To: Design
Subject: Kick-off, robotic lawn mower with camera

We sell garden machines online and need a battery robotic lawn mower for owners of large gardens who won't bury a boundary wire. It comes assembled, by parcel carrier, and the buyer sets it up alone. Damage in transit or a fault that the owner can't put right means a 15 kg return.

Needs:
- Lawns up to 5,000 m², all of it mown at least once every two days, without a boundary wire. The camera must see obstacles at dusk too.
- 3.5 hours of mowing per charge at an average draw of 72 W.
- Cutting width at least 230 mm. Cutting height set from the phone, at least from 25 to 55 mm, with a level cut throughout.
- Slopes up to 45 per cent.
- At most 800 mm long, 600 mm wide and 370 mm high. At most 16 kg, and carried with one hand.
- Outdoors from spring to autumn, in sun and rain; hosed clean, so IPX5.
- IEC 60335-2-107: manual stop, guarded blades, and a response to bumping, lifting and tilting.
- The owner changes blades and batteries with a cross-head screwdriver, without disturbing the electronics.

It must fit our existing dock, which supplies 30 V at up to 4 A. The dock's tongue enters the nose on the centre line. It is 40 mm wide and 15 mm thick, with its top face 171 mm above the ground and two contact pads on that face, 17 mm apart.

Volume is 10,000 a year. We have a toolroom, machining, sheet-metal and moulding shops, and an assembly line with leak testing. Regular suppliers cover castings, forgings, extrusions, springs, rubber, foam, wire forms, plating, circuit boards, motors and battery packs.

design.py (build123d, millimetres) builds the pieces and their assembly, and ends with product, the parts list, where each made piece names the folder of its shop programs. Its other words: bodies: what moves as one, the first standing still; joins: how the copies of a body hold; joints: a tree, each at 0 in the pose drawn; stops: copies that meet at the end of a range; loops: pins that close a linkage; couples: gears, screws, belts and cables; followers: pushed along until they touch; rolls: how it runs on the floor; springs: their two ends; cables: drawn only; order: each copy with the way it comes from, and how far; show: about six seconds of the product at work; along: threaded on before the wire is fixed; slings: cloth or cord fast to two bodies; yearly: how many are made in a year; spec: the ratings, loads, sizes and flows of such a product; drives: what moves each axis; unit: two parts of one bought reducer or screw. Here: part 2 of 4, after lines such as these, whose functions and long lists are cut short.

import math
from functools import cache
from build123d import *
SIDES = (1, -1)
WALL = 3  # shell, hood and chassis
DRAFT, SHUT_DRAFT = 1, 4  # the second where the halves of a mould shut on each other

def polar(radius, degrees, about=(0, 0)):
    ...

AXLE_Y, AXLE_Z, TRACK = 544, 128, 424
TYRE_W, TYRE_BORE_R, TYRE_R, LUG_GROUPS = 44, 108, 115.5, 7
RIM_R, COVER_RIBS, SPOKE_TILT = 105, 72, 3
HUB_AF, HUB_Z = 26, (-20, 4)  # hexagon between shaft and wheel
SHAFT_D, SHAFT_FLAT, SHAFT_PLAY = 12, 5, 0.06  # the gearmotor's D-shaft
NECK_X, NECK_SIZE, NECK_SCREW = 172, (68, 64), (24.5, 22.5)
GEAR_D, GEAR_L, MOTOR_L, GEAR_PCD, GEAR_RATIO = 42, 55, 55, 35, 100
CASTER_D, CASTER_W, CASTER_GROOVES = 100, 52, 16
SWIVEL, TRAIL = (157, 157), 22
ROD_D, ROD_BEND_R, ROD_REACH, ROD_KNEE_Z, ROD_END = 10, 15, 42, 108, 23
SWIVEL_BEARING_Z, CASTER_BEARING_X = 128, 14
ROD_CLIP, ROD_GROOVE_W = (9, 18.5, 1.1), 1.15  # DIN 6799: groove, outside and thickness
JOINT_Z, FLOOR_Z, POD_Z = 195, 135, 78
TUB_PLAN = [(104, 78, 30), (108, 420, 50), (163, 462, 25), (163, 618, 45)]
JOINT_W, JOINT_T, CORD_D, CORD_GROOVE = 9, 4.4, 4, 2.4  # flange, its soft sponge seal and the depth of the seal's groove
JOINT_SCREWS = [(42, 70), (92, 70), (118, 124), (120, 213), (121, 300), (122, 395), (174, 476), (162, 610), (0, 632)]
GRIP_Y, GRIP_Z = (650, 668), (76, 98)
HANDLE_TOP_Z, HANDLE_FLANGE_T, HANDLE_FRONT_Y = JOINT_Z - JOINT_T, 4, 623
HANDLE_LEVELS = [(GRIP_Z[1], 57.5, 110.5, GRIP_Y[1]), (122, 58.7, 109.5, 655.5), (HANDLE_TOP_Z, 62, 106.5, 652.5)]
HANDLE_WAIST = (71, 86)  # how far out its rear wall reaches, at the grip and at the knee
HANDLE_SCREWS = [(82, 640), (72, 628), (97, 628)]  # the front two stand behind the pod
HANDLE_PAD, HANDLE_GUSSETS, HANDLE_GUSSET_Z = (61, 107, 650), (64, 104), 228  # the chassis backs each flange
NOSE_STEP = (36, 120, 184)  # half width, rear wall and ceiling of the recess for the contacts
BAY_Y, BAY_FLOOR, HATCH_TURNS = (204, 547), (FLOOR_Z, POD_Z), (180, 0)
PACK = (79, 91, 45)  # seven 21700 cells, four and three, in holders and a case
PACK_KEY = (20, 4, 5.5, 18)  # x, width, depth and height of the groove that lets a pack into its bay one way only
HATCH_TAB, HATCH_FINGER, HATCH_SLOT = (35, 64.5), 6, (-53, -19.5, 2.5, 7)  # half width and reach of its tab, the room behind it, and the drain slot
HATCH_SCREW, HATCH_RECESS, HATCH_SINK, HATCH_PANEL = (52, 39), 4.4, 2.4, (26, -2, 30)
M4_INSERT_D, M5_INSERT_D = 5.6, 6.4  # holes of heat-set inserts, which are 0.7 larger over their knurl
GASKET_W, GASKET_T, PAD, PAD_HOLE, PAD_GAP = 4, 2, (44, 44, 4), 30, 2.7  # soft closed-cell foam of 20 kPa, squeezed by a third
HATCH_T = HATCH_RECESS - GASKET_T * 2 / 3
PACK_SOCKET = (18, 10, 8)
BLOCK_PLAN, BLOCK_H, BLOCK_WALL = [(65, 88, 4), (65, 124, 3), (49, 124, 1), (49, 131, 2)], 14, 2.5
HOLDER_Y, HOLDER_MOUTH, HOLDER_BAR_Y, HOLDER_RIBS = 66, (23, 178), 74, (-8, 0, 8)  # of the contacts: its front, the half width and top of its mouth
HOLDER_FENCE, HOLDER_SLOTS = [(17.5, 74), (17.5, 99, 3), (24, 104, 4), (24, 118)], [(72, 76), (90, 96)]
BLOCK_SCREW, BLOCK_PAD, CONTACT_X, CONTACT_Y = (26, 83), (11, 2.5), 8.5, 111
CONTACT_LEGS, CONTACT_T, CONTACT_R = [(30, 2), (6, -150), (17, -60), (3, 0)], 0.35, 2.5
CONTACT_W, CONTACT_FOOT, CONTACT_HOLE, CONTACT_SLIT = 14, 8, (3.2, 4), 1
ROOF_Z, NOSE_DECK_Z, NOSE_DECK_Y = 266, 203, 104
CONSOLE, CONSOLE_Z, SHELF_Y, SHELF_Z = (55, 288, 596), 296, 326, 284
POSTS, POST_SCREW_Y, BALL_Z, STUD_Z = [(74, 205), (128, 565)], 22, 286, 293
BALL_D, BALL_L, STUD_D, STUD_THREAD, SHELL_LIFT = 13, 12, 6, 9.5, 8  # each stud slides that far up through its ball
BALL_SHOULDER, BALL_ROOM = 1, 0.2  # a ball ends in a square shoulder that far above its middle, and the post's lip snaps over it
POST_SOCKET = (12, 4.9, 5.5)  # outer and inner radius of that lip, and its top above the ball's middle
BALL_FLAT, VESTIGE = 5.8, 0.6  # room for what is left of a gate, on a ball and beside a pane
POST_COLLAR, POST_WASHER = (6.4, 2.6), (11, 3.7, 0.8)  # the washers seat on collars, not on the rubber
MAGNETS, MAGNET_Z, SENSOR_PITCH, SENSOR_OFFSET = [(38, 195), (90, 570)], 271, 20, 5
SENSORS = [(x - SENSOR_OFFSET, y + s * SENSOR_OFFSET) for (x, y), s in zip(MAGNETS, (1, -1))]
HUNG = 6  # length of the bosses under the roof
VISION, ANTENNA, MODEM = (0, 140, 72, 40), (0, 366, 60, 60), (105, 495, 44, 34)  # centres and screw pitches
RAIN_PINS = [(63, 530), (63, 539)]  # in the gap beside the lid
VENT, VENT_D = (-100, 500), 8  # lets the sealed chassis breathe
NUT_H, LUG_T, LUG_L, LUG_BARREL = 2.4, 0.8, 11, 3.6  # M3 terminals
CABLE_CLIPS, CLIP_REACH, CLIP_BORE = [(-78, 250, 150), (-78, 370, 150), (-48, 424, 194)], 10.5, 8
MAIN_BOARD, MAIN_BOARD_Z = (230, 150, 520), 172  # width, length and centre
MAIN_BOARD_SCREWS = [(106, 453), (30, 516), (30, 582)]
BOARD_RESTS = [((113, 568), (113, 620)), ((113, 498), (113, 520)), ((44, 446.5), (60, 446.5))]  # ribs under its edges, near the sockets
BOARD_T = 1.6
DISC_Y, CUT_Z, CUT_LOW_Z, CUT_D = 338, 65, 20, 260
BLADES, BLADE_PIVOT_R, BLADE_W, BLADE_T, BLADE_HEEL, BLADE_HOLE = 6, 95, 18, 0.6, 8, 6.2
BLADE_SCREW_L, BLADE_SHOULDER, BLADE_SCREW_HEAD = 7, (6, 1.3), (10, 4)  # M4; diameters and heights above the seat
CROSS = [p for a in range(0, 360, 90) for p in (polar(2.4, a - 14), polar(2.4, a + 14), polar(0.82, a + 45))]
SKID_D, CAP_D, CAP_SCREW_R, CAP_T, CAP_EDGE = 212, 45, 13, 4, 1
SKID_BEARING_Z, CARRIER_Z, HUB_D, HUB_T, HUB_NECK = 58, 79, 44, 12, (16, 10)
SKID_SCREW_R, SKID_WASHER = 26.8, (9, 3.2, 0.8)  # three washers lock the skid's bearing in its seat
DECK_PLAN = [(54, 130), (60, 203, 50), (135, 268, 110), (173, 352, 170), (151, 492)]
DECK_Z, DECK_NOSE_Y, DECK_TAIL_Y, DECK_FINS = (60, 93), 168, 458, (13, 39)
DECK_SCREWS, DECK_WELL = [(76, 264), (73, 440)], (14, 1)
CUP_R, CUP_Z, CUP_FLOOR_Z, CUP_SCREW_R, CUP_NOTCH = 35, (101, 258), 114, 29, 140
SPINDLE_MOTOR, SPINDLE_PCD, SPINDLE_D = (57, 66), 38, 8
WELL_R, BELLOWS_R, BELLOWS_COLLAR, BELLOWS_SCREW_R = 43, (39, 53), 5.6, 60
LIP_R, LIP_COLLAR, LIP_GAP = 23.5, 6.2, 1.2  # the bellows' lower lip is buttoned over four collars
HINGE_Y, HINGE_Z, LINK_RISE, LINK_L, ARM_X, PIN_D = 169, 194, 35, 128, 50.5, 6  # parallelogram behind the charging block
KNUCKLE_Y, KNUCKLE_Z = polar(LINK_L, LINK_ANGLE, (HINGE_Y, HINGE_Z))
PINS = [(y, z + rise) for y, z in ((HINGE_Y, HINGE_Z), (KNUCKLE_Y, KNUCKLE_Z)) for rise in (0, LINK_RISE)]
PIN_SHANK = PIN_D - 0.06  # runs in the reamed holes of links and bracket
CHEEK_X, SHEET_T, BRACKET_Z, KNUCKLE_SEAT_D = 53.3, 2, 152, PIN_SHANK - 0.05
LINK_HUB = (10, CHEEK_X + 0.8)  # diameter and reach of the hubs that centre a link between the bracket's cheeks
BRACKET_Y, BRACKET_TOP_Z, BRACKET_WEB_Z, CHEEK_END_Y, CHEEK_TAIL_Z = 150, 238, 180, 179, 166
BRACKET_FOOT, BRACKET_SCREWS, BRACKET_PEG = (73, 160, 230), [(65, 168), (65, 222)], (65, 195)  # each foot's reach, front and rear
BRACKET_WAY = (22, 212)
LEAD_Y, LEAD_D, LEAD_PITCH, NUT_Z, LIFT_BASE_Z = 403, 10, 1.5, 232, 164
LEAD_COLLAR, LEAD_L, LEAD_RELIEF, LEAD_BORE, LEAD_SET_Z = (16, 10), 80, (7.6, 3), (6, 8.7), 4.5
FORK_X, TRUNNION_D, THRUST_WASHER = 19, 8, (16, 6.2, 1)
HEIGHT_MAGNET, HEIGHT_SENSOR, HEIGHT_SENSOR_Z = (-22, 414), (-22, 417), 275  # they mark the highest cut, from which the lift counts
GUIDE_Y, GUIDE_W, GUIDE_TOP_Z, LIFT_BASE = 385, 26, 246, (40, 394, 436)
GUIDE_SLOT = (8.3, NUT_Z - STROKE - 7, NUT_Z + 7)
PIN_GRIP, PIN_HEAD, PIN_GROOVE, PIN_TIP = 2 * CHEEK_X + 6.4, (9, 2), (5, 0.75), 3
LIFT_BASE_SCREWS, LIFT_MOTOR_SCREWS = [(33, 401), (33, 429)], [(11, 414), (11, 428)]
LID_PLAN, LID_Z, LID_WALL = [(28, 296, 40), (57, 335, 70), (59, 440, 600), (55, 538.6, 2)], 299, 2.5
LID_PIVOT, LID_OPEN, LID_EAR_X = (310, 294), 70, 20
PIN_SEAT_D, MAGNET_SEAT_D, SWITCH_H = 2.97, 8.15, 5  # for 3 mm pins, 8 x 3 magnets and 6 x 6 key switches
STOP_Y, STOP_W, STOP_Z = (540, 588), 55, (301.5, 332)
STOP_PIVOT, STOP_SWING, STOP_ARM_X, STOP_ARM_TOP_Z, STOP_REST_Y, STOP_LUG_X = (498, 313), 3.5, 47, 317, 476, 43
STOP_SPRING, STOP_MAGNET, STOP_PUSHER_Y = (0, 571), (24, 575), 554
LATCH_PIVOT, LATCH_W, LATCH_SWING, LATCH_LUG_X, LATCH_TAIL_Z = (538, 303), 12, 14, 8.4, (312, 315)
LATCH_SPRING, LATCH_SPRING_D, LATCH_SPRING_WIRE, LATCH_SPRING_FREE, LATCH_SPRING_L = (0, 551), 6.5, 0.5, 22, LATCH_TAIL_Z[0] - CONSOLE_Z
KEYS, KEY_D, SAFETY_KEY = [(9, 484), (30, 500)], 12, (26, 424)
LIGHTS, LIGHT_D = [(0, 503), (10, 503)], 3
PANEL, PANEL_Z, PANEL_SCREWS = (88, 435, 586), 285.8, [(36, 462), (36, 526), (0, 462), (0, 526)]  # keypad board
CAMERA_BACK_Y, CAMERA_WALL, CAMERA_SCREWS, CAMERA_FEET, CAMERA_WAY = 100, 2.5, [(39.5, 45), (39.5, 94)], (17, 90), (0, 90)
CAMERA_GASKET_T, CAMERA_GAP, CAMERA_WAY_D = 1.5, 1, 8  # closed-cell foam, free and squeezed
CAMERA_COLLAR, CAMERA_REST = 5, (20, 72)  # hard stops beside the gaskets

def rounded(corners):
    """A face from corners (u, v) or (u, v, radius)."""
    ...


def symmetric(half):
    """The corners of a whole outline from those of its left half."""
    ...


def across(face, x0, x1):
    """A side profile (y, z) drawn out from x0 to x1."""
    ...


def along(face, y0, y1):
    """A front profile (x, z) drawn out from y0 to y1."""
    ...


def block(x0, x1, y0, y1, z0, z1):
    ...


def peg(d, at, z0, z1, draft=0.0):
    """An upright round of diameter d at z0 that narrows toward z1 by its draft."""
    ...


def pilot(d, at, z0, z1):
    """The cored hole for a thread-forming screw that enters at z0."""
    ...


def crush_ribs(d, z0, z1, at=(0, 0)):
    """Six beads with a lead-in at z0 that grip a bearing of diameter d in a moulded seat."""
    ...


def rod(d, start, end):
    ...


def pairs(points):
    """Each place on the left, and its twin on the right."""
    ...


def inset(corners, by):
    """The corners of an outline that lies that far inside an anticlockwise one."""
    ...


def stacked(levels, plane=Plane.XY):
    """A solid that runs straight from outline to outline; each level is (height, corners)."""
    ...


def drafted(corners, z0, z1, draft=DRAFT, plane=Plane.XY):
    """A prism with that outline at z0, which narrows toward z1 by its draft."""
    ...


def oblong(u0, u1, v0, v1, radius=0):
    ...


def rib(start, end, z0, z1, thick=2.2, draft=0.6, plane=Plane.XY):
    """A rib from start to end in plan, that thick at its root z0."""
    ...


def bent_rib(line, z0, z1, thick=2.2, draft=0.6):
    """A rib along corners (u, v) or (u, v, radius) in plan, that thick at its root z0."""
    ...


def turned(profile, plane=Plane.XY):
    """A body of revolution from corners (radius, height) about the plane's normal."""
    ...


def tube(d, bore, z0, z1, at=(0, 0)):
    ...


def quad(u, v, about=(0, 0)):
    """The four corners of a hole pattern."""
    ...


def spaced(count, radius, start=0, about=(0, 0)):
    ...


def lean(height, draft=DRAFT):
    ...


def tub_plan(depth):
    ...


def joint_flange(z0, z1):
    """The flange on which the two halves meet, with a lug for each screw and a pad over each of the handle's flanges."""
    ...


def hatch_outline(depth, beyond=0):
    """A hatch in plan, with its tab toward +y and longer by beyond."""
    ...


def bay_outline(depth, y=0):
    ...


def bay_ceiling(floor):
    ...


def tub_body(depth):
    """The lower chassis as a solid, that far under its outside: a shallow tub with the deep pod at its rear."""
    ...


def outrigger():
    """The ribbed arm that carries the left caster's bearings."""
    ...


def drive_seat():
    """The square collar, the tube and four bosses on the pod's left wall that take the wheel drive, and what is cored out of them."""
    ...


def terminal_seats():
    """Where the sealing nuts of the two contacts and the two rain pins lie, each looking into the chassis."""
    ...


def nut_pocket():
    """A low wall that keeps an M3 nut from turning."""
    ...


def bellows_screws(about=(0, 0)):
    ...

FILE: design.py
@cache
def make_lower_chassis():
    seat, seat_cores = drive_seat()
    arm, ceiling = outrigger(), NOSE_STEP[2]
    hatch_screws = [(p, z + HATCH_RECESS) for y, z in zip(BAY_Y, BAY_FLOOR) for p in quad(*HATCH_SCREW, (0, y))]
    # Place and top of each boss that a screw enters from above, and the floor that it stands on
    stands = [(p, LIFT_BASE_Z, FLOOR_Z + WALL) for p in pairs(LIFT_BASE_SCREWS)]
    stands += [(p, MAIN_BOARD_Z, FLOOR_Z + WALL if p[1] < TUB_PLAN[2][1] else bay_ceiling(POD_Z) + WALL) for p in pairs(MAIN_BOARD_SCREWS)]
    stands += [(p, p[2], FLOOR_Z + WALL) for p in CABLE_CLIPS]
    with BuildPart() as chassis:
        add([tub_body(0), joint_flange(JOINT_Z, JOINT_Z - JOINT_T), arm, arm.mirror(Plane.YZ), *seat, *(s.mirror(Plane.YZ) for s in seat)])
        add(tub_body(WALL), mode=Mode.SUBTRACT)
        # Bosses, the well's collar and the ribs of the floor
        solid = [peg(2 * M4_INSERT_D, p, z + 1, z + 10.5, 1) for p, z in hatch_screws] + [peg(7.6, p, FLOOR_Z + 1, FLOOR_Z + 12, 1) for p in bellows_screws((0, DISC_Y))]
        solid += [peg(8.4, p, ceiling + 1, JOINT_Z - 0.3, 1) for p in pairs([BLOCK_SCREW])] + [peg(7, p, top, foot - 1, -0.5) for p, top, foot in stands]
        solid += [peg(2 * WELL_R + 6, (0, DISC_Y), FLOOR_Z + 1, FLOOR_Z + 9, 1)]
        solid += [rib((s * 45, y), (s * 104.5, y), FLOOR_Z + 2, FLOOR_Z + 12) for s in SIDES for y in (274, DISC_Y, 384)]
        # Ribbed bosses and a peg under each foot of the link bracket, a rib between the lift's bosses, and the key in each bay
        solid += [peg(8.6, p, BRACKET_Z, FLOOR_Z + 2, -0.5) for p in pairs(BRACKET_SCREWS)]
        solid += [rib((x, y), (x + math.copysign(16, x), y), FLOOR_Z + 2, BRACKET_Z - 2) for x, y in pairs(BRACKET_SCREWS)]
        solid += [post for p in pairs([BRACKET_PEG]) for post in (peg(5, p, BRACKET_Z, FLOOR_Z + 2, -0.5), peg(3.9, p, BRACKET_Z - 1, BRACKET_Z + 4, 2))]
        solid += [rib(*pairs(ends)[k::2], FLOOR_Z + 2, top - 1) for ends, top in ((BRACKET_SCREWS, BRACKET_Z), (LIFT_BASE_SCREWS, LIFT_BASE_Z)) for k in (0, 1)]
        key_x, key_w, key_deep, key_high = PACK_KEY
        solid += [rib((key_x, y + PACK[1] / 2 - key_deep + 1.5), (key_x, y + PACK[1] / 2 + 2.5), bay_ceiling(z) + 1, bay_ceiling(z) - key_high, key_w - 1.4)
                  for y, z in zip(BAY_Y, BAY_FLOOR)]
        within = tub_body(WALL / 2)
        solid += [rib((s * 100, 470), (s * 100, 615), POD_Z + 2, AXLE_Z - GEAR_D / 2 - 0.5, 2.4).intersect(within).solid() for s in SIDES]
        solid += [rib(*pairs(ends)[k::2], POD_Z + 2, MAIN_BOARD_Z, 3.2, 0.5).intersect(within).solid() for ends in BOARD_RESTS for k in (0, 1)]
        add([*solid, *(at * nut_pocket() for at in terminal_seats()[:2])])
        groove = drafted(tub_plan(-2.5 - 1.85), JOINT_Z, JOINT_Z - CORD_GROOVE, 2).cut(drafted(tub_plan(-2.5 + 1.85), JOINT_Z, JOINT_Z - CORD_D, -2))
        cores = [groove, *seat_cores, *(s.mirror(Plane.YZ) for s in seat_cores), peg(2 * WELL_R, (0, DISC_Y), FLOOR_Z, FLOOR_Z + 10, -1)]
        cores += [peg(4.6, p, JOINT_Z - JOINT_T, JOINT_Z) for p in pairs(JOINT_SCREWS + HANDLE_SCREWS)]
        cores += [pilot(3.3, p, BRACKET_Z, FLOOR_Z + WALL + 1) for p in pairs(BRACKET_SCREWS)]
        cores += [peg(M4_INSERT_D, p, z, z + 6).fuse(peg(4.3, p, z, z + 8.5)) for p, z in hatch_screws] + [peg(2.8, p, FLOOR_Z, FLOOR_Z + 10) for p in bellows_screws((0, DISC_Y))]
        cores += [pilot(3.3, p, ceiling, ceiling + 9) for p in pairs([BLOCK_SCREW])] + [peg(3.2, p, ceiling, ceiling + WALL) for p in pairs([(CONTACT_X, CONTACT_Y)])]
        cores += [pilot(2.8, p, top, max(foot, top - 24)) for p, top, foot in stands] + [pilot(3, p, foot - WALL, top - 26.5)
                for p, top, foot in stands if top - foot > 30]
        u, v, _ = PACK_SOCKET
        cores += [block(-u / 2 - 0.1, u / 2 + 0.1, y - v / 2 - 0.1, y + v / 2 + 0.1, bay_ceiling(z), bay_ceiling(z) + WALL) for y, z in zip(BAY_Y, BAY_FLOOR)]
        # Seats for two 6900 bearings in each outrigger
        low, high, seat = SWIVEL_BEARING_Z, JOINT_Z, 11.1
        cores += [turned([(0, low), (seat, low), (seat, low + 6), (10, low + 6), (9.5, high - 6), (seat, high - 6), (seat, high), (0, high)], Plane((*p, 0)))
                  for p in pairs([SWIVEL])]
        add(cores, mode=Mode.SUBTRACT)
        add([bead for p in pairs([SWIVEL]) for z0, z1 in ((low + 0.1, low + 6.5), (high - 0.1, high - 6.5)) for bead in crush_ribs(22, z0, z1, p)])
    return chassis.part


def cover_body(depth):
    """The upper chassis as a solid, that far under its outside: a roof with a low nose and the raised console."""
    foot, (half, front, rear) = JOINT_Z - 4 * depth / WALL, CONSOLE
    console = inset(symmetric([(half, front, 30), (half, rear, 12)]), depth)
    with BuildPart(mode=Mode.PRIVATE) as body:
        plan = tub_plan(2.6 + depth)
        add(stacked([(foot, inset(plan, -lean(JOINT_Z - foot, 3))), (ROOF_Z - 8 - depth * 0.4, inset(plan, 3.3)), (ROOF_Z - depth, inset(plan, 11 - depth * 0.6))]))
        add(drafted(console, ROOF_Z - 5, CONSOLE_Z - depth, 3))
        add(across(rounded([(0, NOSE_DECK_Z - depth), (NOSE_DECK_Y + depth, NOSE_DECK_Z - depth, 2 + depth), (NOSE_DECK_Y + depth + 4, 280), (0, 280)]), -120,
                   120), mode=Mode.SUBTRACT)
        add(across(rounded([(270, SHELF_Z - depth), (SHELF_Y + depth, SHELF_Z - depth, 1 + depth), (SHELF_Y + depth + 1.5, 310), (270, 310)]), -60, 60),
            mode=Mode.SUBTRACT)
    return body.part


def hung_screws():
    """Where boards and modules hang under the roof: each place, the foot of its boss, and the underside of the roof there."""
    roof_z, console_z = ROOF_Z - WALL, CONSOLE_Z - WALL
    places = [(p, z - HUNG, z) for (x, y, u, v), z in ((VISION, roof_z), (MODEM, roof_z), (ANTENNA, console_z)) for p in quad(u / 2, v / 2, (x, y))]
    sensors = [*((p, roof_z - HUNG, roof_z) for p in pairs(SENSORS)), (HEIGHT_SENSOR, HEIGHT_SENSOR_Z, console_z)]
    return places + [((x, y + s * SENSOR_PITCH / 2), foot, z) for (x, y), foot, z in sensors for s in SIDES]


def post_screws():
    return [(x, y + s * POST_SCREW_Y) for x, y in pairs(POSTS) for s in SIDES]


def lug(pivot, foot_z, x, thick, radius):
    """An upright eye about a pin that runs along x, with draft on all sides."""
    (y, z), reach = pivot, abs(foot_z - pivot[1])
    way = 1 if z > foot_z else -1
    side = rounded([(y - radius - lean(reach + radius, 3), foot_z), (y + radius + lean(reach + radius, 3), foot_z),
                    (y + radius, z + way * radius, radius - 0.2), (y - radius, z + way * radius, radius - 0.2)])
    return across(side, x - thick, x + thick).intersect(rib((x, y - 20), (x, y + 20), foot_z, z + way * 12, thick + 2 * lean(reach, 0.5))).solid()


@cache
def make_upper_chassis():
    screws, under = pairs(JOINT_SCREWS + HANDLE_SCREWS), CONSOLE_Z - WALL
    with BuildPart() as cover:
        add([cover_body(0), joint_flange(JOINT_Z, JOINT_Z + WALL), *(peg(8.6, p, JOINT_Z + 1, JOINT_Z + 14, 1) for p in screws)])
        add(drafted(tub_plan(3.3), JOINT_Z, JOINT_Z - 3, 3))  # lip that pilots into the lower half
        add([peg(9.6, p, JOINT_Z - 3, JOINT_Z, 3) for p in pairs([BLOCK_SCREW])], mode=Mode.SUBTRACT)
        wall_y, toe_y = TUB_PLAN[-1][1] - 6.5, HANDLE_PAD[2] - 2
        gusset = rounded([(wall_y, JOINT_Z + 1), (toe_y, JOINT_Z + 1), (toe_y - 0.2, JOINT_Z + WALL + 2), (wall_y, HANDLE_GUSSET_Z)])
        add([across(gusset, x - 2, x + 2).intersect(rib((x, wall_y - 2), (x, toe_y + 2), JOINT_Z, HANDLE_GUSSET_Z, 2.8)).solid()
             for x in (s * x for x in HANDLE_GUSSETS for s in SIDES)])
        add(cover_body(WALL), mode=Mode.SUBTRACT)
        solid = [peg(6.4, p, foot, z + 1, -1) for p, foot, z in hung_screws()] + [peg(6.4, p, PANEL_Z + BOARD_T, under + 1, -1) for p in pairs(PANEL_SCREWS)]
        solid += [peg(7.4, p, ROOF_Z - 1, ROOF_Z - 10, 1) for p in post_screws()] + [peg(6.6, p, NOSE_DECK_Z - 1, NOSE_DECK_Z - 8.4, 1) for p in pairs([CAMERA_FEET])]
        camera_z, (collar, high) = NOSE_DECK_Z + CAMERA_GAP, POST_COLLAR
        solid += [peg(collar, p, ROOF_Z - 1, ROOF_Z + high, 1)
                  for p in post_screws()] + [peg(CAMERA_COLLAR, p, NOSE_DECK_Z - 1, camera_z, 1) for p in pairs([CAMERA_FEET])]
        solid += [peg(4, p, JOINT_Z + 1, camera_z, 2) for p in pairs([CAMERA_REST])]
        # Eyes for the lid, its latch and the stop button, the springs' spigots and the safety key's socket
        eyes = [(LID_PIVOT, SHELF_Z, LID_EAR_X - 4.5), (STOP_PIVOT, CONSOLE_Z, STOP_LUG_X), (LATCH_PIVOT, CONSOLE_Z, LATCH_LUG_X)]
        solid += [lug(pivot, z - 1, s * x, 4, 4) for pivot, z, x in eyes for s in SIDES] + [peg(5, LATCH_SPRING, CONSOLE_Z - 1, CONSOLE_Z + 3, 3)]
        solid += [peg(7.6, STOP_SPRING, CONSOLE_Z - 1, CONSOLE_Z + 5, 3), peg(20, SAFETY_KEY, CONSOLE_Z - 1, CONSOLE_Z - 12.5, 1)]
        solid += [peg(d, (s * x, y), CONSOLE_Z - 1, z, 2) for d, x, y, z in ((5, STOP_ARM_X, STOP_REST_Y, STOP_Z[0]), (3.6, 22, LID_PLAN[-1][1] - 1.2, LID_Z - 0.9))
                  for s in SIDES]  # rests of button and lid
        add([*solid, *(at * nut_pocket() for at in terminal_seats()[2:])])
        cores = [peg(4, STOP_SPRING, CONSOLE_Z + 5, CONSOLE_Z, 2)] + [pilot(3.3, p, JOINT_Z, JOINT_Z + 12)
                                                                      for p in screws] + [peg(2.8, p, ROOF_Z + high, ROOF_Z - 8) for p in post_screws()]
        cores += [pilot(2.3, p, foot, z + 1) for p, foot, z in hung_screws()] + [peg(2.3, p, PANEL_Z + BOARD_T, under + 1.3) for p in pairs(PANEL_SCREWS)]
        cores += [peg(2.3, p, camera_z, NOSE_DECK_Z - 7) for p in pairs([CAMERA_FEET])] + [peg(CAMERA_WAY_D, CAMERA_WAY, NOSE_DECK_Z, NOSE_DECK_Z - WALL)]
        cores += [peg(d, p, under, CONSOLE_Z) for d, places in ((KEY_D + 0.8, KEYS), (LIGHT_D + 0.2, LIGHTS)) for p in pairs(places)]
        cores += [peg(14.6, SAFETY_KEY, CONSOLE_Z, CONSOLE_Z - 10, 1), peg(VENT_D, VENT, ROOF_Z, ROOF_Z - WALL)]
        cores += [peg(3.2, p, ROOF_Z, ROOF_Z - WALL) for p in RAIN_PINS] + [rod(PIN_SEAT_D, (-60, *pivot), (60, *pivot)) for pivot, *_ in eyes]
        add(cores, mode=Mode.SUBTRACT)
    return cover.part

@cache
def make_hatch():
    with BuildPart() as hatch:
        add(drafted(hatch_outline(0), 0, HATCH_T, 2))
        add([rib((-PACK[0] / 2 - 0.5, y), (PACK[0] / 2 + 0.5, y), 2.5, HATCH_RECESS, 2) for y in (-30, -10, 10, 30)])  # the pack lies on these ribs
        add(drafted(bay_outline(-0.4), 2.5, HATCH_RECESS, 2).cut(drafted(bay_outline(1.6), 2.5, HATCH_RECESS, -2)))  # rim that keeps the gasket in place
        add([peg(10, p, 2.5, HATCH_RECESS, 3) for p in quad(*HATCH_SCREW)])
        with Locations(*[Plane((*p, 0), z_dir=(0, 0, -1)) for p in quad(*HATCH_SCREW)]):
            CounterBoreHole(2.2, 4.2, HATCH_SINK)
        x, y, side = HATCH_PANEL
        add([drafted(oblong(s * x - side / 2, s * x + side / 2, y - side / 2, y + side / 2, 1), 0, 0.4, 10) for s in SIDES], mode=Mode.SUBTRACT)
        x, y, wide, long = HATCH_SLOT
        add(drafted(oblong(x - wide / 2, x + wide / 2, y - long / 2, y + long / 2, 1), 0, HATCH_T, 2), mode=Mode.SUBTRACT)
    return hatch.part


@cache
def make_pack_pad():
    with BuildPart() as pad:
        with BuildSketch():
            RectangleRounded(*PAD[:2], 4)
            Circle(PAD_HOLE / 2, mode=Mode.SUBTRACT)
        extrude(amount=PAD[2])
    return pad.part


@cache
def make_hatch_gasket():
    with BuildPart() as gasket:
        with BuildSketch():
            add(rounded(bay_outline(-0.5 - GASKET_W)))
            add(rounded(bay_outline(-0.5)), mode=Mode.SUBTRACT)
        extrude(amount=GASKET_T)
    return gasket.part


def leg_body(depth):
    """The handle's left leg as a solid, that far under its outside; it runs on forward, where the leg is open."""
    levels = [(z, inset([(inner, 540), (outer, 540), (outer, rear, 5), (inner, rear)], depth)) for z, inner, outer, rear in HANDLE_LEVELS]
    return stacked([*levels[:-1], (HANDLE_TOP_Z - HANDLE_FLANGE_T * depth / WALL, levels[-1][1])])


def grip_body(depth):
    """The trough that the fingers hold, as a solid that far under its outside."""
    half = HANDLE_LEVELS[0][1] + WALL
    with BuildPart(mode=Mode.PRIVATE) as trough:
        add(drafted(inset(oblong(-half, half, *GRIP_Y), depth), GRIP_Z[1], GRIP_Z[0] + depth, 2))
        fillet(trough.edges().group_by(Axis.Z)[0], 4.5 - depth)
    return trough.part


@cache
def make_handle():
    """A grip between two channel legs, which widen upward to the flanges that are screwed under the chassis's joint."""
    (rim, inner, outer, _), (knee, *_, knee_y), (top, *_) = HANDLE_LEVELS
    front, (waist, hip) = HANDLE_FRONT_Y, HANDLE_WAIST
    with BuildPart(mode=Mode.PRIVATE) as leg:
        add(leg_body(0))
        add(leg_body(WALL), mode=Mode.SUBTRACT)
        add(across(rounded([(GRIP_Y[0], rim), (680, rim), (680, top), (front, top), (front + 1, rim + 14, 4)]), inner - 1, outer + 1), mode=Mode.INTERSECT)
        add(along(rounded([(waist, rim - 1), (outer + 2, rim - 1), (outer + 2, knee - 1), (hip, knee - 1, 6)]), 600, 690), mode=Mode.SUBTRACT)
        add(across(rounded([(600, rim), (knee_y - 7, rim), (knee_y - 8, knee), (front + 1, top - 8), (600, top - 9)]), hip, outer + 2), mode=Mode.SUBTRACT)
        add([peg(4.6, p, top - 5, top, DRAFT) for p in HANDLE_SCREWS], mode=Mode.SUBTRACT)
    with BuildPart() as handle:
        add(grip_body(0))
        add(grip_body(WALL), mode=Mode.SUBTRACT)
        add([leg.part, leg.part.mirror(Plane.YZ)])
        add([rib((x, GRIP_Y[0] + 2), (x, GRIP_Y[1] - 2), GRIP_Z[0] + 2.5, rim - 2) for x in (-36, -12, 12, 36)])
    return handle.part


def holder_body(depth, foot):
    """The contacts' holder as a solid from that height up into the chassis's recess, that far under its outside."""
    half, back, ceiling = NOSE_STEP

    def plan(z):
        side, front = (math.tan(math.radians(angle)) * (z - FLOOR_Z) for angle in (DRAFT, SHUT_DRAFT - 1))
        return inset(oblong(side + 0.4 - half, half - 0.4 - side, HOLDER_Y + front, back - 0.4 - side, 4), depth)

    return stacked([(z, plan(z)) for z in (foot, ceiling - NUT_H * bool(depth))])


def block_hollow():
    """The room inside the U, round the holder's foot."""
    floor = FLOOR_Z - BLOCK_H + BLOCK_WALL
    return drafted(inset(symmetric(BLOCK_PLAN), BLOCK_WALL), FLOOR_Z, floor, 3).cut(holder_body(0, floor - 1)).solid()


@cache
def make_charging_block():
    ceiling, (mouth, lintel), (x, y), (pad, high) = NOSE_STEP[2], HOLDER_MOUTH, BLOCK_SCREW, BLOCK_PAD
    under, fence = ceiling - NUT_H, HOLDER_FENCE[0][0]
    with BuildPart() as part:
        # A hollow U under the floor, and the holder, whose mouth takes the dock's tongue
        add(drafted(symmetric(BLOCK_PLAN), FLOOR_Z, FLOOR_Z - BLOCK_H, 3))
        add(block_hollow(), mode=Mode.SUBTRACT)
        add(holder_body(0, FLOOR_Z))
        add(holder_body(BLOCK_WALL, FLOOR_Z - BLOCK_H - 1), mode=Mode.SUBTRACT)
        add(along(rounded(symmetric([(mouth + 1, FLOOR_Z - 1), (mouth, lintel, 2)])), HOLDER_Y - 1, HOLDER_BAR_Y), mode=Mode.SUBTRACT)
        # Under its roof: the ribbed bar that shields the contacts' bends, fences beside and between them, and a pad for each screw
        add([rib((-fence, HOLDER_BAR_Y), (fence, HOLDER_BAR_Y), under + 1, under - 6, 2), rib((0, HOLDER_BAR_Y), (0, NOSE_STEP[1] - 2.5), under + 1, under - 6, 1.8),
             *(rib((u, HOLDER_Y + 4), (u, HOLDER_BAR_Y), under + 1, lintel + 0.5, 1.6) for u in HOLDER_RIBS)])
        left = [bent_rib(HOLDER_FENCE, under + 1, under - 7, 2), Pos(x, y) * Rot(0, 0, 30) * drafted(hexagon(pad), under + 1, under - high, 3)]
        add([*left, *(s.mirror(Plane.YZ) for s in left)])
        slots = [drafted(oblong(s * x - 2, s * x + 2, *ends, 1.5), under - 1, ceiling, 2) for ends in HOLDER_SLOTS for s in SIDES]
        # A nut in each hexagon clamps the contact under its screw's head, so that no plastic lies in that joint
        add([*slots, *(peg(4.6, p, under - high, ceiling, DRAFT) for p in pairs([BLOCK_SCREW])),
             *(Pos(*p) * drafted(hexagon(5.7, 0), ceiling, ceiling - 3, -1) for p in pairs([(CONTACT_X, CONTACT_Y)]))], mode=Mode.SUBTRACT)
    return part.part


def bent_strip(legs, thick, radius, width):
    """A strip along y from the origin, its underside on z = 0: each leg is (straight length, bend after it, up if positive)."""
    at, heading, lower, upper = Vector(0, 0), 0, [], []
    for length, bend in legs:
        way, up = Vector(*polar(1, heading)), Vector(*polar(thick, heading + 90))
        lower.append(Edge.make_line(at, at + way * length))
        upper.append(Edge.make_line(at + up, at + up + way * length))
        at += way * length
        if bend:
            centre = Axis(at + up / thick * (radius + thick if bend > 0 else -radius), (0, 0, 1))
            for edges, start in ((lower, at), (upper, at + up)):
                edges.append(Edge.make_three_point_arc(*(centre.position + (start - centre.position).rotate(Axis.Z, bend * k / 2) for k in range(3))))
            at, heading = lower[-1] @ 1, heading + bend
    ends = [Edge.make_line(lower[0] @ 0, upper[0] @ 0), Edge.make_line(lower[-1] @ 1, upper[-1] @ 1)]
    return across(Face(Wire([*lower, *upper, *ends])), -width / 2, width / 2)


@cache
def make_contact():
    with BuildPart() as contact:
        add(bent_strip(CONTACT_LEGS, CONTACT_T, CONTACT_R, CONTACT_W))
        with Locations((0, CONTACT_HOLE[1], CONTACT_T)):
            Hole(CONTACT_HOLE[0] / 2, 1)
        add(block(-CONTACT_SLIT / 2, CONTACT_SLIT / 2, CONTACT_FOOT, 60, -40, 5), mode=Mode.SUBTRACT)  # two fingers, each making its own contact
    return contact.part


def ball_head(z, shoulder):
    """A post's ball about the height z, cut off square that far above its middle."""
    return Solid.make_sphere(BALL_D / 2, Plane.XY.offset(z), angle2=math.degrees(math.asin(2 * shoulder / BALL_D)))


@cache
def make_shell_post():
    """A hollow cone of 60 Shore A rubber that gives in every direction; the ball on the shell's stud clicks in under the lip at its top."""
    ball, bore, (outer, mouth, top) = BALL_Z - ROOF_Z, 13.2, POST_SOCKET
    with BuildPart() as post:
        with BuildSketch():
            SlotCenterToCenter(2 * POST_SCREW_Y - 20, 33, rotation=90)
            Circle(bore, mode=Mode.SUBTRACT)
        extrude(amount=3)
        add(turned([(bore, 0), (bore + 2.5, 0), (bore + 2.5, 3), (outer, ball - 4.5), (outer - 0.3, ball + top), (mouth + 1.2, ball + top),
                    (mouth, ball + top - 2), (mouth, ball), (5.4, ball - 4.5), (outer - 2.3, ball - 6), (bore, 2.5)]))
        add(ball_head(ball, BALL_SHOULDER + BALL_ROOM), mode=Mode.SUBTRACT)
        add([peg(POST_COLLAR[0] + 0.2, (0, s * POST_SCREW_Y), 0, 3) for s in SIDES], mode=Mode.SUBTRACT)
    return post.part


@cache
def make_post_ball():
    """The hood rests on its neck; a lifted shell draws its stud up through it as far as the stud's head."""
    top = STUD_Z - BALL_Z
    with BuildPart() as ball:
        add(ball_head(0, BALL_SHOULDER))
        split(bisect_by=Plane.XY.offset(top - BALL_L))
        add(block(BALL_FLAT, BALL_D, -BALL_D, BALL_D, -BALL_D, BALL_D), mode=Mode.SUBTRACT)
        add(peg(9.4, (0, 0), 0, top, 1))
        add([peg(STUD_D + 0.25, (0, 0), 0, z, -0.5) for z in (top, top - BALL_L)], mode=Mode.SUBTRACT)
    return ball.part


# ---------------------------------------------------------------- running gear; wheels are drawn about z, which points outward
def hexagon(across_flats, radius=1.5):
    return [(*p, radius) for p in spaced(6, across_flats / math.sqrt(3))]


def d_shaft(d, flat, z0, z1):
    return peg(d, (0, 0), z0, z1).cut(block(flat, d, -d, d, z0, z1)).solid()


def tyre_keys():
    """Splines on the rim, round which the tyre is moulded."""
    return [rib(polar(TYRE_BORE_R - 1, a), polar(TYRE_BORE_R + 1.8, a), -TYRE_W / 2, 10, 3) for a in range(0, 360, 45)]


@cache
def make_wheel():
    half, (hub0, hub1) = TYRE_W / 2, HUB_Z
    with BuildPart() as wheel:
        # Dished web, rim and the bead behind which the cover snaps
        add(turned([(0, -half - 2), (88, -half - 1), (92, -half + 2), (100, -half + 2), (102, -half), (TYRE_BORE_R, -half), (TYRE_BORE_R - 0.5, half),
                    (RIM_R, half), (RIM_R - 0.6, half - 4),
                    (RIM_R, half - 4.6), (RIM_R - 0.4, -half + 4.6), (91, -half + 4.6), (87, -half + 1.6), (0, -half + 0.6)]))
        add([rib(polar(15, a), polar(RIM_R + 1, a), -half + 0.2, hub1 - 2,
                 2.2).cut(turned([(87.5, -30), (110, -30), (110, -half + 3), (91, -half + 3), (87.5, -half + 0.5)])).solid() for a in range(0, 360, 30)])
        add([drafted(hexagon(HUB_AF + 6.6, 4), -half, hub1 + WALL), *tyre_keys()])
        add([drafted(hexagon(HUB_AF + 0.2 + 2 * lean(hub0 + half + 3)), -half - 3, hub1), peg(SHAFT_D + 0.4, (0, 0), 0, 10)], mode=Mode.SUBTRACT)
    return wheel.part


def lug_places():
    """Angle, place across the tread, slant and length of each lug: an outer one, a slanted one, an inner one and a slanted one in each group."""
    group = [(8.5, 0, 25), (3, 32, 27), (-7.5, 0, 27), (3, -32, 27)]
    return [(k * 90 / LUG_GROUPS - 90, *group[k % 4]) for k in range(4 * LUG_GROUPS)]


@cache
def make_tyre():
    half = TYRE_W / 2
    with BuildPart() as tyre:
        add(turned([(TYRE_BORE_R, -half), (TYRE_R - 1.5, -half, 2), (TYRE_R, 0, 120), (TYRE_R - 1.5, half + 1, 2), (TYRE_BORE_R - 0.5, half + 1),
                    (TYRE_BORE_R - 0.5, half)]))
        lugs = []
        for angle, z, slant, length in lug_places():
            tread = Plane((*polar(1, angle), 0), x_dir=(0, 0, 1), z_dir=(*polar(1, angle), 0))
            tread = Plane((0, 0, z), x_dir=tread.x_dir.rotate(Axis((0, 0, 0), tread.z_dir), slant), z_dir=tread.z_dir)
            top = AXLE_Z - 0.4 * bool(slant)
            lugs.append(stacked([(TYRE_R - 4, oblong(-length / 2, length / 2, -4.5, 4.5)), (top, oblong(-length / 2 + 3, length / 2 - 3, -2.6, 2.6))], tread))
        add(lugs)
        add(tyre_keys(), mode=Mode.SUBTRACT)
    return tyre.part


def wheel_cover_body(depth):
    """The wheel cover as a solid, that far under its face: ring, cone and dish, with one broad spoke."""
    base = TYRE_W / 2
    dish = [(0, 5), (RIM_R - 0.4 - depth, 5), (RIM_R - 0.9 - depth, base + 3 - depth), (87 + depth * 0.2, base + 7.5 - depth),
            (70 + depth * 0.3, base - 3 - depth), (0, base + 3 - depth)]
    spoke = [(-36, 0, 22), (-24, -30, 14), (76, -50), (88, 0), (76, 50), (-24, 30, 14)]
    recess = [(-15, 0, 20), (-10, -15, 4), (64, -26, 5), (70, 0, 80), (64, 26, 5), (-10, 15, 4)]
    raised = stacked([(base - 6, inset(spoke, depth - 2)), (base + 8 - depth, inset(spoke, depth + 5))]).intersect(peg(176, (0, 0), 0, 40)).solid()
    sunken = stacked([(base + 9, inset(recess, -depth - 0.5)), (base + 4 - depth, inset(recess, 2.5 - depth))])
    return turned(dish).fuse(raised).cut(sunken).solid()


@cache
def make_wheel_cover():
    base, wall = TYRE_W / 2, 2.2
    with BuildPart() as cover:
        add(wheel_cover_body(0))
        # Flange on the rim, snap bead and the fine radial ribs of the dish
        add(turned([(100, base), (TYRE_BORE_R - 0.8, base), (TYRE_BORE_R - 1, base + 1.8), (100, base + 4.4)]))
        add(turned([(100, base - 7.5), (RIM_R - 0.7, base - 7.5), (RIM_R - 0.15, base - 5.6), (RIM_R - 0.15, base - 4.7), (RIM_R - 0.8, base - 4), (100, base - 4)]))
        flute = Solid.make_loft([Wire.make_polygon([(r, -w, z - 0.5), (r, w, z - 0.5), (r, w / 3, z + 1.1), (r, -w / 3, z + 1.1)])
                                 for r, w, z in ((30, 0.8, base + 0.4), (71, 1.6, base - 3.1))], ruled=True)
        add([flute.rotate(Axis.Z, k * 360 / COVER_RIBS) for k in range(COVER_RIBS) if 7 < k < COVER_RIBS - 7])
        add([wheel_cover_body(wall), peg(220, (0, 0), 0, base - 7.5)], mode=Mode.SUBTRACT)
        add(Solid.make_torus(99, 0.7, Plane.XY.offset(base + 4.7)), mode=Mode.SUBTRACT)
    return cover.part


@cache
def make_drive_hub():
    z0, z1 = HUB_Z
    with BuildPart() as hub:
        add(drafted(hexagon(HUB_AF), z0, z1))
        add([peg(4, p, z0, z1 - 8, 1.5) for p in spaced(6, 10.2)], mode=Mode.SUBTRACT)
        add(d_shaft(SHAFT_D + SHAFT_PLAY, SHAFT_FLAT + SHAFT_PLAY / 2, z0, z1), mode=Mode.SUBTRACT)
    return hub.part


@cache
def make_neck():
    """The flange that carries a gearmotor, its outer bearing and its seal, and closes the pod."""
    outline = oblong(-NECK_SIZE[0] / 2, NECK_SIZE[0] / 2, -NECK_SIZE[1] / 2, NECK_SIZE[1] / 2, 9)
    with BuildPart() as neck:
        add([drafted(outline, 0, 14), drafted(inset(outline, 1), 0, -8.5)])
        add([drafted(inset(outline, 2.7), 14, WALL), drafted(inset(outline, 3.2), -8.5, 0)], mode=Mode.SUBTRACT)
        add([peg(27.4, (0, 0), 2, 14, 1), turned([(GEAR_D / 2 + 0.1, 0), (GEAR_D / 2 + 0.25, -8), (23.1, -8), (23.5, -7), (23.55, 0)])])
        add([rib(polar(12.5, a), polar(NECK_SIZE[a % 180 // 90] / 2 - 1.5, a), 2, 12, 2) for a in range(0, 360, 90)])
        add(turned([(0, 0), (9.3, 0), (9.3, 2), (10.58, 2), (10.68, 8), (10.96, 9), (11.01, 13.4), (11.4, 14), (0, 14)]), mode=Mode.SUBTRACT)  # seats of a 6801 bearing and a 12 x 22 x 4 seal
        add(crush_ribs(21, 8, 1.5))
        add([peg(3.4, p, 0, WALL) for p in spaced(4, GEAR_PCD / 2, 45)] + [peg(3.9, p, 0, WALL) for p in quad(*NECK_SCREW)], mode=Mode.SUBTRACT)
    return neck.part


@cache
def make_caster_half():
    """Half a caster wheel; two are welded rim to rim, each with two pins that enter the other."""
    r, half = CASTER_D / 2, CASTER_W / 2
    with BuildPart() as wheel:
        add(turned([(9.4, 0), (12.4, 0), (13.8, half - 2.6), (r - 3.6, half - 3.6, 9), (r - 2.6, 0), (r, 0), (r - 1, half - 1, 11.6), (11.5, half),
                    (11.15, half - 6), (11.1, CASTER_BEARING_X), (9.8, CASTER_BEARING_X)]))
        add(crush_ribs(22, half - 4.5, CASTER_BEARING_X - 0.5))
        add([peg(d, p, half - 2, 0, 0.6) for d, start in ((4, 45), (6.4, 135)) for p in spaced(2, 30, start)])
        add([peg(2.9, p, 0, -3, 2) for p in spaced(2, 30, 45)])
        add([pilot(2.9, p, 0, half - 4) for p in spaced(2, 30, 135)], mode=Mode.SUBTRACT)
        groove = Solid.make_loft([Wire.make_polygon([(x - 0.9, -0.4, z), (x + 1.5, -1.7, z), (x + 1.5, 1.7, z), (x - 0.9, 0.4, z)])
                                  for x, z in ((r, -1), (r - 1.1, half))], ruled=True)
        add([groove.rotate(Axis.Z, (k + 0.5) * 360 / CASTER_GROOVES) for k in range(CASTER_GROOVES)], mode=Mode.SUBTRACT)
    return wheel.part


def rod_corners():
    """The caster rod from its top to the end of its axle, with the swivel on z."""
    return [Vector(0, 0, JOINT_Z + 4), Vector(0, 0, ROD_KNEE_Z), Vector(-ROD_REACH, 0, ROD_KNEE_Z), Vector(-ROD_REACH, TRAIL, CASTER_D / 2),
            Vector(ROD_END, TRAIL, CASTER_D / 2)]


def rod_grooves():
    """Where the two E-clips stand: under the swivel's lower bearing, and inside the wheel's inner one. Each plane looks toward its bearing."""
    thick = ROD_CLIP[2]
    return [Plane((0, 0, SWIVEL_BEARING_Z - thick)), Plane((-CASTER_BEARING_X - 6 - thick, TRAIL, CASTER_D / 2), x_dir=(0, -1, 0), z_dir=(1, 0, 0))]


@cache
def make_caster_rod():
    corners = rod_corners()
    with BuildPart() as axle:
        with BuildLine() as path:
            at = corners[0]
            for before, here, after in zip(corners, corners[1:], corners[2:]):
                come, go = (here - before).normalized(), (after - here).normalized()
                Line(at, here - come * ROD_BEND_R)
                at = TangentArc(here - come * ROD_BEND_R, here + go * ROD_BEND_R, tangent=come) @ 1
            Line(at, corners[-1])
        with BuildSketch(Plane.XY.offset(corners[0].Z)):
            Circle(ROD_D / 2)
        sweep(path=path.wire())
        chamfer(axle.faces().filter_by(GeomType.PLANE).edges(), 0.5)
        add([plane * tube(ROD_D + 1, ROD_CLIP[0], 0, ROD_GROOVE_W) for plane in rod_grooves()], mode=Mode.SUBTRACT)
    return axle.part


# ---------------------------------------------------------------- cutting deck, drawn about the spindle
def deck_body(depth):
    """The deck guard as a solid, that far under its top and before its ends are opened."""
    plan, (rim, top) = [(x, y - DISC_Y, *r) for x, y, *r in symmetric(DECK_PLAN)], DECK_Z
    return stacked([(rim - depth, inset(plan, depth - depth / 5)), (rim + 12 - depth / 4, inset(plan, 2.5 + depth)),
                    (top - 6 - depth * 0.7, inset(plan, 12 + depth * 0.7)), (top - depth, inset(plan, 23 + depth * 0.3))])


def deck_screws():
    return [(x, y - DISC_Y) for x, y in pairs(DECK_SCREWS)]


@cache
def make_deck_guard():
    (rim, top), nose, tail = DECK_Z, DECK_NOSE_Y + 7 - DISC_Y, DECK_TAIL_Y - DISC_Y
    with BuildPart() as guard:
        add(deck_body(0))
        add(deck_body(WALL), mode=Mode.SUBTRACT)
        # Open at the tail for the clippings, and a comb of fins at the nose
        add([block(-99, 99, -250, nose, 0, 99), peg(1800, (0, tail + 900), 0, 99)], mode=Mode.SUBTRACT)
        fin = rounded([(nose + 0.5, top - 1), (nose + 2, top - 14, 6), (nose + 24, rim + 4, 3), (-CUT_D / 2 - 6, top - 1)])
        add([across(fin, x - 3, x + 3).intersect(rib((x, nose - 5), (x, nose + 45), top, rim, 2.8)).solid() for x in (s * x for x in DECK_FINS for s in SIDES)])
        wells = [peg(DECK_WELL[0], p, top - WALL, top - WALL + DECK_WELL[1], 10) for p in deck_screws()]
        add([peg(70, (0, 0), rim, top), *wells, *(peg(4.6, p, rim, top) for p in deck_screws())], mode=Mode.SUBTRACT)
    return guard.part


@cache
def make_deck_plate():
    """The spider between the motor cup and the guard; it also clamps the bellows' lower lip, which its collars pierce."""
    z0, z1 = DECK_Z[1], CUP_Z[0]
    with BuildPart() as plate:
        add([peg(2 * WELL_R, (0, 0), z0, z0 + WALL, 2), *(rib((0, 0), p, z0, z0 + WALL, 20, 2) for p in deck_screws()),
             *(peg(20, p, z0, z0 + WALL, 2) for p in deck_screws())])
        add([peg(8.4, p, z0 + 1, z0 + 14, 1) for p in deck_screws()] + [peg(8.6, p, z0 + 1, z1 - LIP_GAP, 1) for p in spaced(4, CUP_SCREW_R)])
        add([peg(LIP_COLLAR, p, z1 - 2, z1, 2) for p in spaced(4, CUP_SCREW_R)])
        add([rib(tuple(Vector(*p).normalized() * (CUP_R + 1))[:2], p, z0 + 2, z1 - 2, 2.6) for p in deck_screws()])
        add(turned([(CUP_R - 2.8, z0 + 1), (CUP_R + 1.5, z0 + 1), (CUP_R + 1.3, z1 - LIP_GAP), (CUP_R - 2.6, z1 - LIP_GAP)]))
        add([peg(36, (0, 0), z0, z1), *(pilot(3.3, p, z0, z0 + 12) for p in deck_screws()), *(peg(3.9, p, z0, z1) for p in spaced(4, CUP_SCREW_R))], mode=Mode.SUBTRACT)
    return plate.part


def cable_notch():
    """The way out of the cup for the blade motor's cable."""
    return rib(polar(28, CUP_NOTCH), polar(42, CUP_NOTCH), CUP_Z[1], CUP_Z[1] - 36, 13, SHUT_DRAFT)


def height_magnet_seat():
    x, y = HEIGHT_MAGNET
    return peg(MAGNET_SEAT_D, (x, y - DISC_Y), CUP_Z[1], CUP_Z[1] - 3)


@cache
def make_motor_cup():
    (z0, z1), floor, y = CUP_Z, CUP_FLOOR_Z, KNUCKLE_Y - DISC_Y
    flare = lean(z1 - z0, 0.6)
    with BuildPart() as cup:
        add(peg(2 * CUP_R, (0, 0), z0, z1, -0.6))
        # Cheeks for the links, and two arms that only lie on the lift nut's trunnions, so that the deck rides up over humps
        x = CHEEK_X + 1.4
        for s in SIDES:
            add([rib((s * x, y - 8), (s * x, y + 18), z1, KNUCKLE_Z - 8, 3.4), rib((s * x, y + 17), (s * 33, -8), z1, KNUCKLE_Z - 7, 3.3)])
            add(rib((s * FORK_X, 28), (s * FORK_X, LEAD_Y - DISC_Y + 9), z1, NUT_Z + TRUNNION_D / 2, 3.6))
        add(peg(12, (HEIGHT_MAGNET[0], HEIGHT_MAGNET[1] - DISC_Y), z1, z1 - 5.5, 1))
        add([peg(2 * CUP_R + 2 * flare - 5.4, (0, 0), z1, floor, 0.6), peg(2 * CUP_R - 5, (0, 0), z0, floor - WALL, 1)], mode=Mode.SUBTRACT)
        add([peg(7.6, p, z0, floor - 1, -1) for p in spaced(4, CUP_SCREW_R)] + [peg(21, (0, 0), floor - 7, floor - 1, -1)])
        add([pilot(2.8, p, z0, floor - 2) for p in spaced(4, CUP_SCREW_R)] + [peg(4.4, p, floor - WALL, floor) for p in spaced(4, SPINDLE_PCD / 2, 45)],
            mode=Mode.SUBTRACT)
        add(turned([(0, floor - 7), (8, floor - 7), (8, floor - 3), (6, floor - 3), (6, floor - 1.5), (10.05, floor - 1.5), (10.05, floor), (0, floor)]),
            mode=Mode.SUBTRACT)  # 8 x 16 x 4 seal, motor pilot
        add([cable_notch(), height_magnet_seat()], mode=Mode.SUBTRACT)
        add([rod(KNUCKLE_SEAT_D, (-60, y, z), (60, y, z)) for z in (KNUCKLE_Z, KNUCKLE_Z + LINK_RISE)], mode=Mode.SUBTRACT)
    return cup.part


def bellows_line():
    """The middle of the bellows' wall (radius, height), from its lower lip up to its flange."""
    z0, z1, folds = CUP_Z[0] - 0.5, FLOOR_Z - 0.75, 6
    turns = [(BELLOWS_R[1 - k % 2], z0 + (z1 - z0) * (k + up) / folds) for k in range(folds) for up in (0, 1)]
    return [(LIP_R, z0), *turns, (BELLOWS_SCREW_R + 6, z1)]


def bellows_holes():
    """Through its flange and through its lip, each round a collar."""
    return ([peg(BELLOWS_COLLAR + 0.2, p, FLOOR_Z - 1.5, FLOOR_Z + 1) for p in bellows_screws()]
            + [peg(LIP_COLLAR + 0.2, p, CUP_Z[0] - 1.25, CUP_Z[0] + 1) for p in spaced(4, CUP_SCREW_R)])


@cache
def make_bellows():
    """Rubber of 50 Shore A, soft enough that the deck's own weight draws it out to the lowest cut."""
    with BuildPart() as bellows:
        with BuildSketch(Plane.XZ):
            with BuildLine():
                FilletPolyline(*bellows_line(), radius=2.5)
                offset(amount=0.75, side=Side.BOTH)
            make_face()
        revolve()
        add(bellows_holes(), mode=Mode.SUBTRACT)
    return bellows.part


@cache
def make_bellows_ring():
    """Its collars seat on the chassis at z = 0; its bead then squeezes the bellows' flange by a fifth, inside the screws."""
    with BuildPart() as ring:
        add(turned([(54.2, -1.6), (54.3, -4.2), (64.6, -4.2), (64.7, -7), (66.8, -7), (67, -1.6), (56.4, -1.6), (56, -1.2), (54.6, -1.2)]))
        add([peg(BELLOWS_COLLAR, p, -2, 0, 1) for p in bellows_screws()])
        add([peg(3.7, p, -5, 0) for p in bellows_screws()], mode=Mode.SUBTRACT)
    return ring.part


@cache
def make_link(bore=PIN_D):
    """One of the two links of the parallelogram: two arms and a ribbed web, along y from its hinge."""
    with BuildPart() as link:
        with BuildSketch(Plane.YZ):
            with Locations((LINK_L / 2, 0)):
                SlotCenterToCenter(LINK_L, 14)
        extrude(amount=60, both=True)
        add([along(rounded([(s * ARM_X - 2.2, 0), (s * ARM_X - 2, -8), (s * ARM_X + 2, -8), (s * ARM_X + 2.2, 0), (s * ARM_X + 2, 8), (s * ARM_X - 2, 8)]), -10,
                   LINK_L + 10) for s in SIDES], mode=Mode.INTERSECT)
        add([drafted(oblong(-ARM_X, ARM_X, LINK_L - 34, LINK_L - 14), 0, s * 1.5, 3) for s in SIDES])
        add([rib((-ARM_X, y), (ARM_X, y), 0, s * 6, 2.6, 1) for y in (LINK_L - 33, LINK_L - 15) for s in SIDES])
        add([rod(LINK_HUB[0], (s * ARM_X, 0, 0), (s * LINK_HUB[1], 0, 0)) for s in SIDES])
        add([rod(bore, (-60, y, 0), (60, y, 0)) for y in (0, LINK_L)], mode=Mode.SUBTRACT)
    return link.part


@cache
def make_link_pin():
    r, (head, high), (groove, wide), end = PIN_SHANK / 2, PIN_HEAD, PIN_GROOVE, -PIN_GRIP - PIN_TIP
    with BuildPart() as pin:
        add(turned([(0, high), (head / 2, high, 0.5), (head / 2, 0), (r, 0), (r, end + 0.5), (r - 0.5, end), (0, end)]))
        add(tube(PIN_D + 1, groove, -PIN_GRIP - wide, -PIN_GRIP), mode=Mode.SUBTRACT)  # groove of a DIN 6799 clip
    return pin.part


def bracket_foot_holes():
    return [(4.6, p) for p in pairs(BRACKET_SCREWS)] + [(4.1, p) for p in pairs([BRACKET_PEG])]


@cache
def make_link_bracket():
    """Folded sheet: a web across the chassis, two cheeks bent rearward, and a long foot bent outward from each."""
    t, (toe, front, rear), outer, y, z = SHEET_T, BRACKET_FOOT, CHEEK_X + 1 + SHEET_T, BRACKET_Y, BRACKET_Z
    side = [(y, BRACKET_WEB_Z), (front, BRACKET_WEB_Z, 2), (front, z), (rear, z), (rear, CHEEK_TAIL_Z, 4), (CHEEK_END_Y, BRACKET_TOP_Z, 4), (y, BRACKET_TOP_Z)]
    with BuildPart() as bracket:
        with BuildSketch(Plane.XY.offset(z + 2 * t + 1)):
            add(rounded(symmetric([(outer, y, 2 * t), (outer, rear), (outer - t, rear), (outer - t, y + t, t)])))
        extrude(amount=BRACKET_TOP_Z - z)
        add(across(rounded(side), -toe, toe), mode=Mode.INTERSECT)
        foot = along(rounded([(outer - t, z, 2 * t), (toe, z), (toe, z + t), (outer, z + t, t), (outer, z + 2 * t + 2), (outer - t, z + 2 * t + 2)]), front, rear)
        add([foot, foot.mirror(Plane.YZ)])
        tips = bracket.edges().filter_by(Axis.Z).group_by(Axis.X)
        fillet(tips[0] + tips[-1], 3)
        add([rod(PIN_D, (-60, *p), (60, *p)) for p in PINS[:2]] + [peg(d, p, z, z + t) for d, p in bracket_foot_holes()], mode=Mode.SUBTRACT)
        add(rod(BRACKET_WAY[0], (0, y, BRACKET_WAY[1]), (0, y + t, BRACKET_WAY[1])), mode=Mode.SUBTRACT)  # way for the front battery's cable
    return bracket.part


def lift_guide_holes():
    return [(4, p) for p in pairs(LIFT_BASE_SCREWS)] + [(3.4, p) for p in pairs(LIFT_MOTOR_SCREWS)] + [(8, (0, LEAD_Y))]


@cache
def make_lift_guide():
    """Folded sheet: the lift motor hangs under its base, and the nut's key runs in the slot of its upright."""
    t, z, (half, front, rear), (slot, low, high) = SHEET_T, LIFT_BASE_Z, LIFT_BASE, GUIDE_SLOT
    with BuildPart() as guide:
        with BuildSketch(Plane.YZ):
            add(rounded([(GUIDE_Y, z, 2 * t), (front + 1, z), (front + 1, z + t), (GUIDE_Y + t, z + t, t), (GUIDE_Y + t, GUIDE_TOP_Z), (GUIDE_Y, GUIDE_TOP_Z)]))
        extrude(amount=GUIDE_W / 2, both=True)
        fillet(guide.edges().filter_by(Axis.Y).group_by(Axis.Z)[-1], 4)
        with BuildSketch(Plane.XY.offset(z)):
            add(rounded(symmetric([(GUIDE_W / 2, front - 3), (GUIDE_W / 2, front, 2), (half, front, 4), (half, rear, 4)])))
        extrude(amount=t)
        add(along(rounded(oblong(-slot / 2, slot / 2, low, high, 1)), GUIDE_Y, GUIDE_Y + t), mode=Mode.SUBTRACT)
        add([peg(d, p, z, z + t) for d, p in lift_guide_holes()], mode=Mode.SUBTRACT)
    return guide.part

@cache
def make_lead_screw():
    (d, high), (relief, wide), (bore, deep), r = LEAD_COLLAR, LEAD_RELIEF, LEAD_BORE, LEAD_D / 2
    with BuildPart() as screw:
        add(turned([(bore / 2 + 0.3, 0), (d / 2 - 0.3, 0), (d / 2, 0.3), (d / 2, high), (relief / 2, high), (relief / 2, high + wide), (r, high + wide),
                    (r, LEAD_L - 1), (r - 1, LEAD_L), (0, LEAD_L),
                    (0, deep), (bore / 2, deep), (bore / 2, 0.3)]))
        add(rod(4, (0, 0, LEAD_SET_Z), (d, 0, LEAD_SET_Z)), mode=Mode.SUBTRACT)  # M4 set screw onto the shaft's flat
    return screw.part


def trunnion_pockets():
    return [drafted(oblong(s * 7.4, s * (FORK_X + 2), -1.8, 1.8), -8, 1.5, 1) for s in SIDES]


@cache
def make_lift_nut():
    key = LEAD_Y - GUIDE_Y + 2
    with BuildPart() as nut:
        add([peg(15.6, (0, 0), 0, s * 8, 1) for s in SIDES])
        add([drafted(oblong(-4, 4, -key, -6), 0, s * 6, 0.5) for s in SIDES])
        add(rod(TRUNNION_D, (-FORK_X - 4, 0, 0), (FORK_X + 4, 0, 0)))
        add([drafted(oblong(-2, 2, -key + 2.4, -7.2), s * 8, s * 1.2, 1) for s in SIDES] + trunnion_pockets(), mode=Mode.SUBTRACT)
        Hole(LEAD_D / 2)
    return nut.part


def cap_screws():
    return spaced(3, CAP_SCREW_R, -90)


@cache
def make_disc_hub():
    neck, high = HUB_NECK
    with BuildPart() as hub:
        add(turned([(SPINDLE_D / 2, 0), (HUB_D / 2, 0), (HUB_D / 2, HUB_T), (neck / 2, HUB_T), (neck / 2, HUB_T + high), (SPINDLE_D / 2, HUB_T + high)]))
        circles = hub.edges().filter_by(GeomType.CIRCLE)
        chamfer(circles.group_by(SortBy.RADIUS)[-1] + circles.group_by(Axis.Z)[-1], 0.5)
        add([peg(4, p, 0, HUB_T) for p in cap_screws()], mode=Mode.SUBTRACT)
        add(rod(5, (0, 0, HUB_T / 2), (0, HUB_D / 2, HUB_T / 2)), mode=Mode.SUBTRACT)  # M5 set screw onto the shaft's flat
    return hub.part


def blade_pivots():
    return spaced(BLADES, BLADE_PIVOT_R, 90)


BLADE_SEAT_Z = CUT_Z + 0.6


@cache
def make_blade_carrier():
    top, seat, bearing = CARRIER_Z, BLADE_SEAT_Z, SKID_BEARING_Z + 7
    with BuildPart() as carrier:
        add(turned([(0, top), (32, top, 10), (68, seat + 5.5, 10), (100.5, seat + 5.5), (100.7, seat + 9), (102.8, seat + 9), (103, seat + 2.5),
                    (67.5, seat + 2.5, 13), (31.5, top - WALL, 7), (0, top - WALL)]))
        add(turned([(17.5, bearing), (19.5, bearing), (19.8, top - 1), (17.2, top - 1)]))  # bears on the inner ring of the skid's bearing
        add([peg(12.4, p, seat + 2.5, seat, 3) for p in blade_pivots()] + [peg(12.4, p, seat + 2.5, seat + 10, 1) for p in blade_pivots()])
        add([peg(10, p, bearing + 0.3, top - 1, -0.6) for p in cap_screws()])
        add([rib(polar(52, a), polar(BLADE_PIVOT_R - 3.5, a), seat + 5, seat + 9.2,
                 2.2).cut(turned([(0, 60), (68, 60), (68, seat + 4), (32, top - 1.5), (0, top - 1.5)])).solid() for a in range(30, 390, 360 // BLADES)])
        add([peg(M4_INSERT_D, p, seat, seat + 8).fuse(peg(4.3, p, seat, seat + 10)) for p in blade_pivots()] + [peg(4.6, p, bearing, top, 0.6) for p in cap_screws()]
            + [peg(SPINDLE_D + 0.1, (0, 0), top - 5, top)], mode=Mode.SUBTRACT)
    return carrier.part


BLADE_TIP, BLADE_BEVEL = round(math.sqrt((CUT_D / 2) ** 2 - (BLADE_W / 2) ** 2) - BLADE_PIVOT_R, 1), 20


@cache
def make_blade():
    half, run = BLADE_W / 2, BLADE_T / math.tan(math.radians(BLADE_BEVEL))
    with BuildPart() as blade:
        with BuildSketch(Plane.YZ.offset(-BLADE_HEEL)):
            Polygon((-half, 0), (half, 0), (half - run, BLADE_T), (run - half, BLADE_T), align=None)
        extrude(amount=BLADE_HEEL + BLADE_TIP)
        Hole(BLADE_HOLE / 2)
    return blade.part


@cache
def make_blade_screw():
    """A cross-head shoulder screw; its shoulder seats at z = 0 and leaves the blade free."""
    tip, (shoulder, under), (head, top) = -BLADE_SCREW_L, BLADE_SHOULDER, BLADE_SCREW_HEAD
    with BuildPart() as screw:
        add(turned([(0, tip), (1.6, tip), (2, tip + 0.4), (2, 0), (shoulder / 2, 0), (shoulder / 2, under), (head / 2, under), (head / 2, top, 1.5), (0, top)]))
        with BuildSketch(Plane.XY.offset(top)):
            Polygon(*CROSS, align=None)
        extrude(amount=-2, mode=Mode.SUBTRACT)
    return screw.part


def skid_screws():
    return spaced(3, SKID_SCREW_R)
